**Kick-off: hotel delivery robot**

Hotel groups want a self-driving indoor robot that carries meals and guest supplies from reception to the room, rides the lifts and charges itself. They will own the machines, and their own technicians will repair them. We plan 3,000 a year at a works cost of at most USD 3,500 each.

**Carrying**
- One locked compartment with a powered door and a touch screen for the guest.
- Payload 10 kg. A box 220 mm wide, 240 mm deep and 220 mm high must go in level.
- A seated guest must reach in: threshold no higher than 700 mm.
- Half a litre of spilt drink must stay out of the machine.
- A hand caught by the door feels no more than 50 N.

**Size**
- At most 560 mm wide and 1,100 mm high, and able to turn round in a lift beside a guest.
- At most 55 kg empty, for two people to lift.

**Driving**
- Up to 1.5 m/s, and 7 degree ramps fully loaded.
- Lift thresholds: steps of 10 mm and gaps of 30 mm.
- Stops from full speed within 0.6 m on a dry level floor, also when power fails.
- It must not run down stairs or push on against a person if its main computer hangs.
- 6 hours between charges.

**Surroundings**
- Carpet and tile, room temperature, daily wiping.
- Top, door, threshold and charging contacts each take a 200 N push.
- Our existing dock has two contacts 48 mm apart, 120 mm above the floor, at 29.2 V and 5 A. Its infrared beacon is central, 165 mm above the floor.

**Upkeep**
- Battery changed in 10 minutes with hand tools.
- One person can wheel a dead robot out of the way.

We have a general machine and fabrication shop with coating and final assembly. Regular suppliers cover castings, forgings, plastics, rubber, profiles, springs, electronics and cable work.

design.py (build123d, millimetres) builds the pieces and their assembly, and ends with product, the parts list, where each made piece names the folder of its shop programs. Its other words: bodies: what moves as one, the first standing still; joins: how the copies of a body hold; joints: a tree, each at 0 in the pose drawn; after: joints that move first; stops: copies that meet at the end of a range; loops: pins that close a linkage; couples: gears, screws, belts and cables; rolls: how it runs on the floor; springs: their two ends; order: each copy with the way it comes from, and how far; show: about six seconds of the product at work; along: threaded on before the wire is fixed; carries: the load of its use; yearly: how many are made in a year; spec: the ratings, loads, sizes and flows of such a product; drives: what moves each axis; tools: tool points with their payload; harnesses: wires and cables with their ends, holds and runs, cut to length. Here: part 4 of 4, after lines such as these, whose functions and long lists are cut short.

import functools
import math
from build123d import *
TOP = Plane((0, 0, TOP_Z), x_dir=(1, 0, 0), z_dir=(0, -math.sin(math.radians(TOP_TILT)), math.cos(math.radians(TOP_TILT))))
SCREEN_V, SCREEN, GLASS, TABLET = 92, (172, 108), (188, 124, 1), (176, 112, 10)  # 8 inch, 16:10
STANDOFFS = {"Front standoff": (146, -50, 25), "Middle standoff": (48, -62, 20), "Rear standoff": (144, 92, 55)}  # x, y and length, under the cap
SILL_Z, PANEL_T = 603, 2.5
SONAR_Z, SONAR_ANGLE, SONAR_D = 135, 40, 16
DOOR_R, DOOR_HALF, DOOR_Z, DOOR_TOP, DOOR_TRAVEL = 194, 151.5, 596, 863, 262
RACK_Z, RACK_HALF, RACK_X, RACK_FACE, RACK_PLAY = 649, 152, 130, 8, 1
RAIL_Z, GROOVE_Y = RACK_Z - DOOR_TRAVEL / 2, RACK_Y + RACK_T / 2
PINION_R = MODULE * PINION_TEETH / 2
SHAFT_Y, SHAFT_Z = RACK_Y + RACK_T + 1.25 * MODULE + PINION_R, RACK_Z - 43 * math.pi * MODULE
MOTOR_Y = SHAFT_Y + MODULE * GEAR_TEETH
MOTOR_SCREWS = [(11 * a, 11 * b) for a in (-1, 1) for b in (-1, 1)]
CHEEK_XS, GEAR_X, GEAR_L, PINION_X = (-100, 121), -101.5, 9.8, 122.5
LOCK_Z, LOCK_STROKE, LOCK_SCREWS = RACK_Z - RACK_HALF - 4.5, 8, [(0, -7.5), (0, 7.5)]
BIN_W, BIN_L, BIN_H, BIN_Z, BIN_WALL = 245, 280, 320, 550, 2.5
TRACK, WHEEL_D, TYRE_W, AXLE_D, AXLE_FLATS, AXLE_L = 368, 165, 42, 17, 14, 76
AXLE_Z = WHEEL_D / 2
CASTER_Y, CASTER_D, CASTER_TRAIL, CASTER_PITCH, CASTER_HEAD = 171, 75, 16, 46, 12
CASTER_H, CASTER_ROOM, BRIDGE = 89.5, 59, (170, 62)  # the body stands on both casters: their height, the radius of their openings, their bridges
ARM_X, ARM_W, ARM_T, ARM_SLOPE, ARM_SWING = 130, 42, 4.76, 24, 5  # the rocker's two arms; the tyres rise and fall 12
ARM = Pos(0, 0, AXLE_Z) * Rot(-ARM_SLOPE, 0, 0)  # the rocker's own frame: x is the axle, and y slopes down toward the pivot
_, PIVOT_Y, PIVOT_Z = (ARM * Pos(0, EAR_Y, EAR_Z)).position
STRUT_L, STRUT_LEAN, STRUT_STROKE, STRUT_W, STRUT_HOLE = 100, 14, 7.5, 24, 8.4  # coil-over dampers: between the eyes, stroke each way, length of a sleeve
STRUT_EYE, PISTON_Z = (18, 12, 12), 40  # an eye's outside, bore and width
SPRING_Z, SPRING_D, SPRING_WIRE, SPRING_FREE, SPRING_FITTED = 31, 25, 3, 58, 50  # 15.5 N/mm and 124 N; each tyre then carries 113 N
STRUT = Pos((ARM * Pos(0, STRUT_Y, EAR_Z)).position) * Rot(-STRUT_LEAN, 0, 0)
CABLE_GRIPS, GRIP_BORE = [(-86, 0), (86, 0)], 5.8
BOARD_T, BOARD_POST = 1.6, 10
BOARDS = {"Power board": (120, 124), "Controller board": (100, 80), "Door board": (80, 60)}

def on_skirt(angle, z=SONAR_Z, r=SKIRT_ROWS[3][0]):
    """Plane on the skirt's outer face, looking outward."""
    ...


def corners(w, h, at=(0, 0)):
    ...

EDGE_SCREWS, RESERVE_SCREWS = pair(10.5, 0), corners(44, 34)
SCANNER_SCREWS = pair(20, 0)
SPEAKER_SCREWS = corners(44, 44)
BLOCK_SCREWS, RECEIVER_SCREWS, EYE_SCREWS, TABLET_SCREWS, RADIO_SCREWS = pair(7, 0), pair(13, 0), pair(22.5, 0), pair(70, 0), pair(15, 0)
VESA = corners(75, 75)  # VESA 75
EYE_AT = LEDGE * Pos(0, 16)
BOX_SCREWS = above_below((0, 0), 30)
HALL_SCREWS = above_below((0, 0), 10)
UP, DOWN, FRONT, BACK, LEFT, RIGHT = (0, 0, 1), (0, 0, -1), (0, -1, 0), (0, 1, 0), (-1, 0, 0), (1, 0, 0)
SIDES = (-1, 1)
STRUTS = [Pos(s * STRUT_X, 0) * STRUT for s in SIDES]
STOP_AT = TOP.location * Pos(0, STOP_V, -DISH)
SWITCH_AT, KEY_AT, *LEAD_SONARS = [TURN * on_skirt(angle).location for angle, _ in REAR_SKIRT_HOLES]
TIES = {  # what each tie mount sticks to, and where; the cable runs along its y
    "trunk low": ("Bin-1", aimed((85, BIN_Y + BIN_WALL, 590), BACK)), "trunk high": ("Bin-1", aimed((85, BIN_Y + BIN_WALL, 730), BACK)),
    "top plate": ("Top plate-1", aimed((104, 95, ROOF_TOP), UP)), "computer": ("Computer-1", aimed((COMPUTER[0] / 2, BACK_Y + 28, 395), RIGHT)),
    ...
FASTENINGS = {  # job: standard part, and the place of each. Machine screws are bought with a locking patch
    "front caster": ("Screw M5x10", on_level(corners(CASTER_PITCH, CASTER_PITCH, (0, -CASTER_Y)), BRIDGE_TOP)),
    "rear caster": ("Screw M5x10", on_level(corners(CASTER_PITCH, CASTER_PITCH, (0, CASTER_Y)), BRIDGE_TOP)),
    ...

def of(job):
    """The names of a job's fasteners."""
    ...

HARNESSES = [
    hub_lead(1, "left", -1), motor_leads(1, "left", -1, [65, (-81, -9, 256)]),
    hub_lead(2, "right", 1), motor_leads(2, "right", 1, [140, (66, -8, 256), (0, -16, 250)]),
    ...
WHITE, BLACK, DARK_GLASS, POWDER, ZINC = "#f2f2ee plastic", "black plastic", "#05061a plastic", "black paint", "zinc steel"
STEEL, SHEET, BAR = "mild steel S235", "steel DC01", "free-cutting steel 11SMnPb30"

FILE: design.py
MADE = {
    "Front shell": ("ABS", WHITE), "Rear shell": ("ABS", WHITE), "Top cap": ("ABS", WHITE), "Front skirt": ("ABS", WHITE), "Rear skirt": ("ABS", WHITE),
    "U panel": ("ABS", "#dcdde0 plastic"), "Grille": ("ABS", "#c9cacf plastic"), "Bin": ("ABS", "#d8d8d8 plastic"), "Sill": ("aluminium 5052-H32", "aluminium"),
    "Door": ("PC", DARK_GLASS), "Brow": ("PC", BLACK), "Sensor window": ("PC", "#33343c plastic"), "Camera window": ("PC", DARK_GLASS), "Side strip": ("PC", BLACK),
    "Light ring": ("PC", "#14a8ff plastic"), "Bottom rim": ("rubber EPDM", "black rubber"), "Bin mat": ("silicone", "grey rubber"),
    "Screen gasket": ("foam", "black rubber"), "Strap pad": ("foam", "black rubber"), "Sill gasket": ("foam", "grey rubber"), "Battery pad": ("PET", "white plastic"), "Bin pad": ("rubber EPDM", "black rubber"),
    "Base plate": (STEEL, POWDER), "Deck": (STEEL, ZINC), "Caster bridge": (STEEL, POWDER), "Pivot bracket": (STEEL, ZINC), "Rocker": (STEEL, ZINC), "Strut bracket": (STEEL, ZINC), "Scanner plinth": (STEEL, ZINC),
    "Battery tray": (SHEET, ZINC), "Battery strap": (STEEL, ZINC), "Contact bracket": (STEEL, ZINC), "Shelf": (SHEET, ZINC), "Top plate": ("aluminium 5052-H32", "aluminium"),
    "Screen bracket": (SHEET, ZINC), "Drive bracket": (SHEET, ZINC), "Equipment panel": ("aluminium 5052-H32", "aluminium"),
    "Deck pillar": (BAR, ZINC), "Pivot pin": (BAR, ZINC), "Clutch disc": (BAR, ZINC), "Cross shaft": ("stainless steel 303", "stainless steel"),
    "Charging contact": ("brass C360", "nickel"), "Axle clamp": ("aluminium 6061-T6", "aluminium"), "Post": ("aluminium 6063-T6", "aluminium"), "Door rail": ("aluminium 6063-T6", "aluminium"),
    "Contact block": ("PA6-GF30 V0", BLACK),
    "Door rack": ("acetal (POM)", BLACK), "Clutch gear": ("acetal (POM)", "white plastic"), "Pinion": ("PA6", "white plastic"), "Motor gear": ("PA6", "white plastic"),
    **{name: ("FR4", "green plastic") for name in BOARDS},
}
STANDARD = {
    **{f"Screw {size}": f"ISO4762 {size}" for size in ("M3x6", "M3x14", "M3x20")},
    **{f"Screw {size}": f"ISO7380 {size}" for size in ("M3x8", "M3x10", "M4x8", "M4x10", "M4x12", "M4x16", "M5x8", "M5x10", "M5x16", "M5x25", "M6x12", "M8x40")},
    "Cap screw M6x30": "ISO4762 M6x30", "Sunk screw M6x16": "ISO10642 M6x16", "Tapping screw": "TAPPING 2.9x9.5", "Nut M4": "ISO4032 M4", "Lock nut M8": "ISO7040 M8",
    "Clinch nut M4": "CLINCH M4", "Clinch nut M5": "CLINCH M5", "Clinch nut M6": "CLINCH M6", "Shell stud": "STUD M4x10", "Board standoff": f"STANDOFF M3x{BOARD_POST}", "Insert": "INSERT M4x8",
    "Pivot clip": "DIN6799 8", "Door magnet": "MAGNET 6x3", "Clutch magnet": "MAGNET 8x3",
}
PITCH = {3: 0.5, 4: 0.7, 5: 0.8, 6: 1, 19: 1, 20: 1.5, 22: 1.5}
HUB_MOTOR = "hub servo motor 6.5 inch 24 V 250 W, with two 6003-2RS bearings, Hall sensors, 1024-line encoder and spring-applied brake 6 N m"
CASTER = "twin-wheel swivel castor 75 mm with polyurethane treads, low build, 60 kg"
DAMPER = f"coil-over oil damper {STRUT_L} mm, stroke {2 * STRUT_STROKE:g}, 4 N s/mm, with end cushions and spring 15.5 N/mm, free length {SPRING_FREE}"
GEAR_MOTOR = "gear motor 37 mm 24 V 8 W, 50:1, 100 rpm"
SOLENOID = "lock solenoid 24 V 5 W, 8 mm stroke, with return spring"
TABLET_UNIT = "touch tablet 8 inch 5 V 6 W, with a supply socket beside its data port"


def threads(points, d, z0, z1, male=False):
    return [{"male": male, "d": d, "pitch": PITCH[d], "from": [x, y, z0], "to": [x, y, z1]} for x, y in points]


def unit(name, material, finish, grams, tapped=()):
    return {"bought": name, "material": material, "finish": finish, "grams": grams, **({"threads": tapped} if tapped else {})}


MIDDLE = [(0, 0)]
UNITS = {
    "Hub stator": unit(HUB_MOTOR, "steel", "steel", 1350), "Hub encoder": unit(HUB_MOTOR, "FR4", "green plastic", 25),
    "Hub bearing inner ring": unit(HUB_MOTOR, "steel", "steel", 14), "Hub bearing outer ring": unit(HUB_MOTOR, "steel", "steel", 25),  # drawn without balls and seals
    "Hub brake": unit(HUB_MOTOR, "steel", "blackened steel", 300), "Hub brake disc": unit(HUB_MOTOR, "steel", "steel", 90),
    "Hub rotor": unit(HUB_MOTOR, "aluminium", "aluminium", 620), "Hub magnet ring": unit(HUB_MOTOR, "steel", "nickel", 190),
    "Hub cover": unit(HUB_MOTOR, "aluminium", "aluminium", 130), "Tyre": unit(HUB_MOTOR, "rubber", "black rubber", 460),
    "Caster plate": unit(CASTER, "steel", ZINC, 150, threads(corners(CASTER_PITCH, CASTER_PITCH), 5, CASTER_H, CASTER_H - 5)),
    "Caster fork": unit(CASTER, "steel", POWDER, 170), "Caster wheels": unit(CASTER, "PA6", "dark grey plastic", 135),
    "Strut body": unit(DAMPER, "aluminium", "aluminium", 45), "Strut rod": unit(DAMPER, "steel", "chrome", 55),
    "Strut spring": unit(DAMPER, "spring steel", POWDER, 27), "Strut sleeve": unit(DAMPER, "steel", ZINC, 20),  # a sleeve's two halves are drawn as one
    "Reserve pack": unit("NiMH pack 24 V 0.8 Ah with resettable fuse", "ABS", BLACK, 280, threads(RESERVE_SCREWS, 3, 0, 6)),
    "Battery": unit("LiFePO4 battery pack 25.6 V 20 Ah with protection board (BMS), thermistor and handle", "ABS", "#2d4f8f plastic", 5400),
    "Motor driver": unit("dual hub servo driver 24 V 2 x 15 A, CAN, with enable input", "aluminium", POWDER, 480),
    "Computer": unit("fanless navigation computer 12 V 20 W", "aluminium", "dark grey paint", 1100, threads(VESA, 4, 0, 7)),
    "Router": unit("4G and Wi-Fi router with two aerials 24 V 3 W", "aluminium", POWDER, 170, threads(BOX_SCREWS, 3, 0, 6)),
    "Lift radio": unit("LoRa lift link with aerial 5 V 0.5 W", "aluminium", POWDER, 70, threads(RADIO_SCREWS, 3, 0, 6)),
    "Laser scanner": unit("laser scanner 270 degrees 10 m 24 V 3.6 W", "PC", BLACK, 130, threads(SCANNER_SCREWS, 3, 0, 6)),
    "Depth camera": unit("depth camera 90 mm USB 5 V 2 W", "aluminium", "dark grey paint", 75, threads(EYE_SCREWS, 3, 0, 6)),
    "Door camera": unit("depth camera 140 mm USB 5 V 2 W", "aluminium", "dark grey paint", 120),
    "Cliff sensor": unit("infrared cliff sensor 5 V", "PC", BLACK, 6, threads(EDGE_SCREWS, 3, 0, 6)),
    "Floor ranger": unit("time-of-flight distance sensor 5 V, 4 m, 100 Hz, pulse output", "PC", BLACK, 8),
    "Bumper switch": unit("plunger switch, normally closed, trips at 1.5 mm of 5 mm travel", "PBT-GF30", BLACK, 8, threads(EDGE_SCREWS, 3, 0, 6)),
    "Dock receiver": unit("infrared docking receiver 5 V", "PC", DARK_GLASS, 10, threads(RECEIVER_SCREWS, 3, 0, 6)),
    "Middle sonar": unit("ultrasonic sensor 5 V in a 40 mm rubber sleeve", "rubber", "#b4b4bc plastic", 14),
    "Side sonar": unit("ultrasonic sensor 5 V in a 32 mm rubber sleeve", "rubber", WHITE, 13),
    "Fan": unit("fan 50 x 15 12 V 1 W", "PBT-GF30", BLACK, 25), "Speaker": unit("loudspeaker 50 mm 4 ohm 3 W", "steel", POWDER, 110, threads(SPEAKER_SCREWS, 3, 0, 5)),
    "Tablet": unit(TABLET_UNIT, "aluminium", "#dedee2 paint", 260, threads(TABLET_SCREWS, 3, -GLASS[2] - TABLET[2], 6 - GLASS[2] - TABLET[2])),
    "Display": unit(TABLET_UNIT, "glass", "#4f8cff plastic", 90),
    "Stop button": unit("emergency stop button 22 mm, latching, two positive-opening normally closed contacts, 24 V 3 A", "PC", "#cf1020 plastic", 45, threads(MIDDLE, 22, 0, -13, True)),
    "Stop plate": unit("yellow self-adhesive plate 90 mm for a 22 mm emergency stop button", "PC", "#ffcc00 plastic", 7),
    "Stop button nut": unit("panel nut M22x1.5", "PA6", BLACK, 2, threads(MIDDLE, 22, 0, 4)),
    "Power switch": unit("latching push switch 19 mm 36 V 10 A", "stainless steel", "stainless steel", 25, threads(MIDDLE, 19, 0, -14, True)),
    "Release switch": unit("key switch 19 mm, two changeover contacts, 36 V 3 A", "stainless steel", "stainless steel", 35, threads(MIDDLE, 19, 0, -14, True)),
    "Power switch nut": unit("panel nut M19x1", "brass", "nickel", 4, threads(MIDDLE, 19, 0, 3)),
    "LED strip": unit("addressable RGB LED strip 5 V 3 W, self-adhesive", "silicone", "white plastic", 18),
    "Bin lamp": unit("panel LED lamp 24 V 1 W", "PC", "white plastic", 10, threads(MIDDLE, 20, 0, -12, True)), "Bin lamp nut": unit("panel nut M20x1.5", "PA6", BLACK, 1, threads(MIDDLE, 20, 0, 5)),
    "Door motor": unit(GEAR_MOTOR, "steel", "steel", 190, threads(MOTOR_SCREWS, 3, 0, -6)), "Door motor shaft": unit(GEAR_MOTOR, "steel", "steel", 5),
    "Lock solenoid": unit(SOLENOID, "steel", ZINC, 55, threads(LOCK_SCREWS, 3, 0, 6)), "Lock plunger": unit(SOLENOID, "steel", "steel", 9),
    "End switch": unit("Hall proximity sensor 5 V", "PBT-GF30", BLACK, 8, threads(HALL_SCREWS, 3, 0, 6)),
    "Arm bush": unit("flanged plain bush 10 x 12 x 6", "bronze", "bronze", 3), "Shaft bush": unit("flanged plain bush 8 x 10 x 5.5", "acetal (POM)", "dark grey plastic", 0.4),
    "Cross pin": unit("spring pin ISO 8752 2 x 14", "spring steel", "blackened steel", 0.2),
    "Dowel": unit("spring pin ISO 8752 6 x 10", "spring steel", "blackened steel", 1.3), "Seat pin": unit("spring pin ISO 8752 4 x 20", "spring steel", "blackened steel", 1.2),
    "Angle bracket": unit("die-cast corner bracket 28 x 28 for 20 mm profile", "aluminium", "aluminium", 12),
    "Slot nut": unit("T-slot nut M5 for slot 6, with spring ball", "steel", ZINC, 2, threads(MIDDLE, 5, -0.4, -5.2)), "Plate spacer": unit("spacer 5.3 x 12 x 18", "aluminium", "aluminium", 4.5),
    "Ring spacer": unit("spacer 4.3 x 7 x 3", "steel", ZINC, 0.6), "Gear clip": unit("push-on clip for a 6 mm shaft", "spring steel", "blackened steel", 0.35),
    **{name: unit(f"hex standoff M4 x {h}, male and female", "brass", "nickel", round(h / 3), threads(MIDDLE, 4, 0, 7) + threads(MIDDLE, 4, h, h + 6, True))
       for name, (_, _, h) in STANDOFFS.items()},
    "Cable grip": unit(f"split strain-relief grommet {GRIP_BORE} x 25 for 3 mm sheet", "rubber", "black rubber", 4),
    "Grommet": unit("rubber grommet 21 x 25 for 3 mm sheet", "rubber", "black rubber", 2), "Tie mount": unit("self-adhesive cable tie mount 19 x 19", "PA6", "white plastic", 1),
}


def copies(name, *numbers):
    return [f"{name}-{k}" for k in numbers]


def put(names, way=None, travel=60, **words):
    return {"put": [names] if isinstance(names, str) else names, **({"from": way, "travel": travel} if way else {}), **words}


def fasten(*jobs, travel=35):
    """One step for each direction from which the jobs' fasteners come."""
    ways = {}
    for job in jobs:
        for name, at in zip(of(job), FASTENINGS[job][1]):
            ways.setdefault(tuple(round(v, 5) + 0 for v in at.z_axis.direction), []).append(name)
    return [put(names, way, travel) for way, names in ways.items()]


def aside(name, first, *steps):
    return {"group": name, "steps": [put(first), *steps]}


def hub_fixed(k):
    return [f"Hub stator-{k}", f"Hub encoder-{k}", f"Hub brake-{k}", *copies("Hub bearing inner ring", 2 * k - 1, 2 * k)]


def hub_turning(k):
    return [f"Hub rotor-{k}", f"Hub magnet ring-{k}", f"Hub brake disc-{k}", f"Hub cover-{k}", f"Tyre-{k}", *copies("Hub bearing outer ring", 2 * k - 1, 2 * k)]


def caster(k):
    return [f"Caster plate-{k}", f"Caster fork-{k}", f"Caster wheels-{k}"]


def strut(k):
    return [f"Strut body-{k}", f"Strut rod-{k}", f"Strut spring-{k}", *copies("Strut sleeve", 2 * k - 1, 2 * k)]


def on_strut(k, z):
    return tuple((STRUTS[k - 1] * Pos(0, 0, z)).position)


WHEELS = [(1, "left", -1), (2, "right", 1)]
ENDS = [(1, "front", -1), (2, "rear", 1)]
OUT, IN = tuple(TOP.z_dir), tuple(-TOP.z_dir)
DOOR = ["Door-1", "Door rack-1", "Door rack-2", "Door magnet-1", *of("racks")]
MAGNETS = copies("Clutch magnet", *range(1, 7))
TIE_BASES = {f"Tie mount-{k}": base for k, (base, _) in enumerate(TIES.values(), 1)}
STICK_ON = [(base, put(name, tuple(at.z_axis.direction), 6)) for name, (base, at) in zip(TIE_BASES, TIES.values())][::-1]
ORDER = [
    put("Base plate-1"), *fasten("bracket dowels"),
    aside("front caster", "Caster bridge-1", *fasten("skirt nut"), put(caster(1), DOWN, 100), *fasten("front caster")), put("@front caster", UP, 100),
    aside("rear caster", "Caster bridge-2", put(caster(2), DOWN, 100), *fasten("rear caster")), put("@rear caster", UP, 100),
    put(copies("Pivot bracket", 1, 2), UP), *fasten("bridge", "pivot brackets"),
    aside("rocker", "Rocker-1", put("Arm bush-1", LEFT, 15), put("Arm bush-2", RIGHT, 15), *fasten("clamp nuts", "clamp pins"), *[put(strut(k), UP) for k, _, _ in WHEELS],
          *fasten("lower eyes", travel=45), *fasten("lower eye nuts")),
    put("@rocker", UP, 160), *[put(f"Pivot pin-{k}", (s, 0, 0), 65) for k, _, s in WHEELS], put(copies("Pivot clip", 1, 2), UP, 25),
    put(["Speaker-1", "Reserve pack-1", *copies("Cliff sensor", 1, 2, 3, 4), *copies("Bumper switch", 1, 2, 3, 4)], UP), *fasten("speaker", "reserve pack", "cliff sensors", "bumper switches"),
    aside("tray", "Battery tray-1", *fasten("tray nuts"), put(copies("Battery pad", 1, 2), UP), *[step for base, step in STICK_ON if base == "Battery tray-1"]),
    put("@tray", UP, 130), *fasten("tray"),
    put(copies("Deck pillar", *range(1, 7)), UP), *fasten("pillars"), put("Bottom rim-1", DOWN, 40),
    put(copies("Plate spacer", *range(1, 9)), UP), *fasten("skirt stops"),
    aside("rear strap", "Battery strap-2", put("Strap pad-2", FRONT, 20)), put("@rear strap", BACK, 40), put(of("straps")[2:], BACK, 35),
    aside("charging port", "Contact block-1", put(copies("Charging contact", 1, 2), BACK, 35), *fasten("contact nuts"), put("Contact bracket-1", FRONT, 30),
          put("Dock receiver-1", BACK, 20), *fasten("contact block", "receiver"), *fasten("terminal nuts")),
    aside("deck", "Deck-1", put(of("deck standoffs"), DOWN, 15), *fasten("deck nuts", "deck dowels"), put(copies("Grommet", *range(1, 6)) + copies("Cable grip", 1, 2), UP, 10), put(copies("Post", 1, 2, 3, 4), UP, 20),
          put("@charging port", DOWN), put(copies("Strut bracket", 1, 2), DOWN), put("Scanner plinth-1", UP), put("Laser scanner-1", UP), *fasten("posts", "contact bracket", "strut brackets", "scanner")),
    put("@deck", UP, 150), *fasten("deck"), *fasten("upper eyes", travel=45), *fasten("upper eye nuts", travel=15),
    *[put(hub_fixed(k) + hub_turning(k), DOWN, 150) for k, _, _ in WHEELS], put(copies("Axle clamp", 1, 2), tuple(-ARM.z_axis.direction), 90), *fasten("clamps", travel=90),  # as in service
    put(["Motor driver-1", "Fan-1", "Power board-1", "Controller board-1"], UP), *fasten("driver", "fan", "deck boards"),
    put(of("panel nuts") + of("angle nuts") + of("rail nuts"), UP, 630), *fasten("angle pins", "rail pins"),
    aside("equipment", "Equipment panel-1", put(of("panel standoffs"), BACK, 15), put(["Computer-1", "Router-1"], BACK), *fasten("computer", "router")),
    put("@equipment", path=[[0, -40, 0], [0, 0, 600]]), *fasten("panel"),
    put(copies("Angle bracket", 1, 2, 3, 4), UP, 380), *fasten("angles"),
    aside("shelf", "Shelf-1", *fasten("shelf nuts", "drive nuts", "apron nuts", "seam nuts"), put(of("shell studs"), DOWN, 15), put("Bin pad-1", UP, 20),
          put("Lift radio-1", BACK), *fasten("lift radio")),
    put("@shelf", UP, 370), *fasten("shelf"),
    put("Door rail-1", LEFT), put("Door rail-2", RIGHT), put(copies("End switch", 1, 2), RIGHT, 12), *fasten("rails", "lower stops", "end switches"),
    aside("bin", "Bin-1", put("Bin lamp-1", FRONT, 300), put("Bin lamp nut-1", BACK, 20), put("Bin mat-1", path=[[0, 0, 10], [0, -300, 0]])), put("@bin", FRONT, 310),
    aside("sill", "Sill-1", put("Sill gasket-1", BACK, 20)), put("@sill", FRONT), put("Door camera-1", FRONT), *fasten("bin front", "door camera", "bin low"),
    aside("door", "Door-1", put(copies("Door rack", 1, 2), BACK), put("Door magnet-1", BACK, 10), *fasten("racks")), put("@door", UP, 400), *fasten("upper stops"),
    aside("clutch", "Clutch disc-1", put("Clutch gear-1", RIGHT, 15), put(MAGNETS, RIGHT, 15)),
    aside("door drive", "Drive bracket-1", put("Shaft bush-1", LEFT, 10), put("Shaft bush-2", RIGHT, 10), put(["Door motor-1", "Door motor shaft-1"], RIGHT, 30),
          put(["Lock solenoid-1", "Lock plunger-1"], LEFT, 30), *fasten("door motor", "lock"), put("Motor gear-1", LEFT, 20), put("Gear clip-1", LEFT, 10), put("Cross shaft-1", LEFT, 280),
          put("@clutch", LEFT), put("Pinion-1", LEFT), put("Pinion-2", RIGHT), put(copies("Cross pin", 1, 2, 3), UP, 20)),
    put("@door drive", path=[[0, 8, 0], [0, 0, -50], [0, 62, 0], [400, 0, 0]]), *fasten("drive"),
    put("Door board-1", FRONT, 30), *fasten("door board"),
    aside("top plate", "Top plate-1", put(of("wing studs"), DOWN, 15), *fasten("top dowels"), put(["Depth camera-1", "Floor ranger-1"], tuple(EYE_AT.y_axis.direction)), *fasten("depth camera")), put("@top plate", UP, 80), *fasten("top plate", "bin high"),
    *[step for base, step in STICK_ON if base != "Battery tray-1"],
    put(copies("Ring spacer", 1, 2, 3, 4), UP, 10),
    aside("rear skirt", "Rear skirt-1", *[put(name, tuple(at.z_axis.direction), 35) for name, at in zip(("Power switch-1", "Release switch-1", "Side sonar-3", "Side sonar-4"), (SWITCH_AT, KEY_AT, *LEAD_SONARS))],
          *[put(f"Power switch nut-{k}", tuple(-at.z_axis.direction), 35) for k, at in enumerate((SWITCH_AT, KEY_AT), 1)]),
    put("@rear skirt", BACK, 260),
    *[step for k, end, s in ENDS for step in (aside(f"{end} arc", f"Light ring-{k}", put(f"LED strip-{k}", DOWN, 25)), put(f"@{end} arc", path=[[0, 0, 3], [0, s * 260, 0]]))],
    *fasten("ring"),
    aside("head", "Top cap-1", *fasten("inserts"), put("Brow-1", DOWN, 100), put("Camera window-1", BACK, 20), put("Screen gasket-1", UP, 20),
          put(["Tablet-1", "Display-1"], OUT, 30), put("Screen bracket-1", IN, 30), *fasten("tablet"), put("Stop plate-1", OUT, 35), put("Stop button-1", OUT, 35), put("Stop button nut-1", IN, 30),
          put([copy for name in STANDOFFS for copy in copies(name, 1, 2)], DOWN, 20)),
    put("@head", UP, 150), *[put(of("cap")[k - 1::2], path=[[0, 0, -80], [s * 150, 0, 0]]) for k, _, s in WHEELS],
    aside("U panel", "U panel-1", put(["Grille-1", "Sensor window-1"], BACK, 20)),
    aside("front shell", "Front shell-1", put("@U panel", BACK, 220)), put("@front shell", path=[[0, 0, 9], [0, -260, 0]]),
    put("Rear shell-1", path=[[0, 0, 9], [0, 260, 0]]), *fasten("shells"), put("Side strip-1", LEFT, 20), put("Side strip-2", RIGHT, 20),
    put("Battery-1", FRONT, 380), aside("front strap", "Battery strap-1", put("Strap pad-1", BACK, 20)), put("@front strap", FRONT, 130), put(of("straps")[:2], FRONT, 35),
    aside("front skirt", "Front skirt-1", put("Middle sonar-1", FRONT, 30), *[put(f"Side sonar-{k}", tuple(on_skirt(s * SONAR_ANGLE).z_dir), 30) for k, _, s in WHEELS]),
    put("@front skirt", FRONT, 260), *fasten("skirt"),
]
PRESSED_IN = {"deck standoffs": "Deck-1", "deck nuts": "Deck-1", "deck dowels": "Deck-1", "panel standoffs": "Equipment panel-1", "skirt nut": "Caster bridge-1", "tray nuts": "Battery tray-1",
              "bracket dowels": "Base plate-1", "shelf nuts": "Shelf-1", "drive nuts": "Shelf-1", "apron nuts": "Shelf-1", "seam nuts": "Shelf-1", "shell studs": "Shelf-1",
              "wing studs": "Top plate-1", "top dowels": "Top plate-1", "inserts": "Top cap-1", "clamp nuts": "Rocker-1", "clamp pins": "Rocker-1"}
DOOR_RATIO = math.degrees(1 / PINION_R)  # degrees of the shaft for each millimetre of the door

product = {
    "name": "Hotel delivery robot",
    "yearly": 3000,
    "pieces": {**{name: {"folder": name.lower().replace(" ", "_"), "material": material, "finish": finish} for name, (material, finish) in MADE.items()},
               **{name: {"bought": size} for name, size in STANDARD.items()}, **UNITS},
    "bodies": {
        "chassis": ["Base plate-1"],
        "rocker": ["Rocker-1", *copies("Axle clamp", 1, 2), *copies("Arm bush", 1, 2), *copies("Strut sleeve", 1, 3), *hub_fixed(1), *hub_fixed(2),
                   *[name for job in ("clamps", "clamp nuts", "clamp pins", "lower eyes", "lower eye nuts") for name in of(job)]],
        **{f"{side} strut": [f"Strut body-{k}", f"Strut spring-{k}"] for k, side, _ in WHEELS},
        **{f"{side} rod": [f"Strut rod-{k}"] for k, side, _ in WHEELS},
        **{f"{side} wheel": hub_turning(k) for k, side, _ in WHEELS},
        **{f"{end} fork": [f"Caster fork-{k}"] for k, end, _ in ENDS},
        **{f"{end} caster": [f"Caster wheels-{k}"] for k, end, _ in ENDS},
        "door": DOOR,
        "door shaft": ["Cross shaft-1", "Pinion-1", "Pinion-2", "Clutch disc-1", "Clutch gear-1", *MAGNETS, *copies("Cross pin", 1, 2, 3)],  # gear and magnets slip on the disc when the door is blocked
        "door motor": ["Door motor shaft-1", "Motor gear-1", "Gear clip-1"],
        "lock": ["Lock plunger-1"],
    },
    "joins": [
        *[[name, sheet, "press"] for job, sheet in PRESSED_IN.items() for name in of(job)],  # clinched into sheet, and the inserts set with heat
        *[[f"Arm bush-{k}", "Rocker-1", "press"] for k in (1, 2)],  # bushes and spring pins are sold oversize and drawn at their holes' size
        *[[name, f"Post-{k}", "press"] for job in ("angle pins", "rail pins") for k, name in enumerate(of(job), 1)],
        *[[f"Shaft bush-{k}", "Drive bracket-1", "press"] for k in (1, 2)],
        *[[f"Cross pin-{k}", "Cross shaft-1", "press"] for k in (1, 2, 3)],
        *[[name, "Clutch disc-1", "magnet"] for name in MAGNETS],
        ["Motor gear-1", "Door motor shaft-1", "press"], ["Gear clip-1", "Door motor shaft-1", "clamp"],
        ["Door magnet-1", "Door rack-1", "press"],  # only a light push fit; the rail keeps it in
        *[[name, "Front skirt-1", "press"] for name in ("Middle sonar-1", "Side sonar-1", "Side sonar-2")],
        *[[name, "Rear skirt-1", "press"] for name in copies("Side sonar", 3, 4)],
        ["U panel-1", "Front shell-1", "glue"], ["Grille-1", "U panel-1", "glue"], ["Sensor window-1", "U panel-1", "glue"],
        ["Brow-1", "Top cap-1", "glue"], ["Camera window-1", "Top cap-1", "glue"], ["Screen gasket-1", "Top cap-1", "glue"], ["Stop plate-1", "Top cap-1", "glue"],
        *[[f"Side strip-{k}", shell_half, "glue"] for k in (1, 2) for shell_half in ("Front shell-1", "Rear shell-1")],  # peel-off tape, renewed when the shells are parted
        *[[f"LED strip-{k}", f"Light ring-{k}", "glue"] for k in (1, 2)],
        *[[name, base, "glue"] for name, base in TIE_BASES.items()],
        *[[f"Strap pad-{k}", f"Battery strap-{k}", "glue"] for k in (1, 2)],
        *[[f"Battery pad-{k}", "Battery tray-1", "glue"] for k in (1, 2)],
        ["Sill gasket-1", "Sill-1", "glue"], ["Bin pad-1", "Shelf-1", "glue"], ["Bin mat-1", "Bin-1", "rests"],
    ],
    "joints": [
        {"name": "suspension", "type": "hinge", "on": "chassis", "moves": "rocker", "at": [0, PIVOT_Y, PIVOT_Z], "axis": RIGHT, "range": [-ARM_SWING, ARM_SWING]},
        *[joint for k, side, _ in WHEELS for joint in (
            {"name": f"{side} strut", "type": "hinge", "on": "rocker", "moves": f"{side} strut", "at": on_strut(k, 0), "axis": RIGHT},
            {"name": f"{side} rod", "type": "slide", "on": f"{side} strut", "moves": f"{side} rod", "at": on_strut(k, PISTON_Z), "axis": tuple(STRUT.z_axis.direction), "range": [-STRUT_STROKE, STRUT_STROKE]})],
        *[{"name": f"{side} wheel", "type": "hinge", "on": "rocker", "moves": f"{side} wheel", "at": [s * TRACK / 2, 0, AXLE_Z], "axis": RIGHT} for _, side, s in WHEELS],
        *[joint for _, end, s in ENDS for joint in (
            {"name": f"{end} swivel", "type": "hinge", "on": "chassis", "moves": f"{end} fork", "at": [0, s * CASTER_Y, CASTER_H - 6], "axis": UP},
            {"name": f"{end} caster", "type": "hinge", "on": f"{end} fork", "moves": f"{end} caster", "at": [0, s * CASTER_Y - CASTER_TRAIL, CASTER_D / 2], "axis": RIGHT})],
        {"name": "lock", "type": "slide", "on": "chassis", "moves": "lock", "at": [CHEEK_XS[1], GROOVE_Y, LOCK_Z], "axis": LEFT, "range": [0, LOCK_STROKE]},
        {"name": "door", "type": "slide", "on": "chassis", "moves": "door", "at": [0, GROOVE_Y, RACK_Z], "axis": DOWN, "range": [0, DOOR_TRAVEL], "after": {"lock": LOCK_STROKE}},
        {"name": "door shaft", "type": "hinge", "on": "chassis", "moves": "door shaft", "at": [0, SHAFT_Y, SHAFT_Z], "axis": RIGHT},
        {"name": "door motor", "type": "hinge", "on": "chassis", "moves": "door motor", "at": [CHEEK_XS[0], MOTOR_Y, SHAFT_Z], "axis": RIGHT},
    ],
    "stops": [  # the Hall sensors end the door's travel; the screws in both rails back them up
        {"joint": "door", "at": 0, "between": ["Door rack-1", of("upper stops")[0]]}, {"joint": "door", "at": DOOR_TRAVEL, "between": ["Door rack-1", of("lower stops")[0]]},
        *[{"joint": "lock", "at": at, "between": ["Lock plunger-1", "Lock solenoid-1"]} for at in (0, LOCK_STROKE)],
        *[{"joint": "suspension", "at": s * ARM_SWING, "between": ["Strut rod-1", "Strut body-1"]} for s in SIDES],
        *[{"joint": f"{side} rod", "at": s * STRUT_STROKE, "between": [f"Strut rod-{k}", f"Strut body-{k}"]} for k, side, _ in WHEELS for s in SIDES],
    ],
    "loops": [{"between": [f"{side} rod", "chassis"], "at": on_strut(k, STRUT_L), "axis": RIGHT} for k, side, _ in WHEELS],
    "springs": [
        {"copy": f"Strut spring-{k}", "from": [f"{side} strut", on_strut(k, SPRING_Z)], "to": [f"{side} rod", on_strut(k, SPRING_Z + SPRING_FITTED)]} for k, side, _ in WHEELS
    ],
    "couples": [
        {"follows": "door shaft", "drive": "door", "ratio": DOOR_RATIO, "between": ["Pinion-1", "Door rack-1"]},
        {"follows": "door motor", "drive": "door shaft", "ratio": -1, "between": ["Motor gear-1", "Clutch gear-1"]},
    ],
    "rolls": {"along": BACK, "wheels": [[f"{side} wheel", f"Tyre-{k}"] for k, side, _ in WHEELS] + [[f"{end} caster", f"Caster wheels-{k}"] for k, end, _ in ENDS]},
    "drives": [
        *[{"joint": f"{side} wheel", "by": [f"Hub stator-{k}", f"Hub rotor-{k}"], "rated": 6.5, "peak": 13, "speed": 174 * 6, "brake": True} for k, side, _ in WHEELS],
        {"joint": "door", "by": ["Door motor-1", "Door motor shaft-1"], "rated": 20, "peak": 25, "speed": 105},  # the clutch slips at 0.25 N m
        {"joint": "lock", "by": ["Lock solenoid-1", "Lock plunger-1"], "rated": 3, "peak": 5, "speed": 80},
    ],
    "tools": [{"on": "Bin-1", "at": [0, 0, BIN_Z + BIN_H / 2], "payload_kg": 10}],
    "carries": [{"on": ["Bin-1"], "newtons": 100}],
    "harnesses": HARNESSES,
    "order": ORDER,
    "show": [
        {"light": True, "seconds": 0.3},
        {"move": {"roll": 500}, "seconds": 1.5},
        {"move": {"lock": LOCK_STROKE}, "seconds": 0.2},
        {"move": {"door": DOOR_TRAVEL}, "seconds": 2.5},
        {"move": {"door": 0}, "seconds": 2.5},
        {"move": {"lock": 0, "front swivel": 180, "rear swivel": 180}, "seconds": 0.4},
        {"move": {"roll": 0}, "seconds": 1.5},
    ],
    "spec": {"size": [500, 500, 970], "grams": 47000, "volts": 25.6, "run_hours": 6,  # the hours are an estimate: 512 Wh at 80 W
             "loads": [{"on": "Sill-1", "newtons": 200, "way": DOWN, "at": [0, -170, SILL_Z - 2]}, {"on": "Top cap-1", "newtons": 200, "way": DOWN, "at": tuple(STOP_AT.position)},
                       {"on": "Contact block-1", "newtons": 200, "way": FRONT}, {"on": "Door-1", "newtons": 200, "way": BACK}]},
}
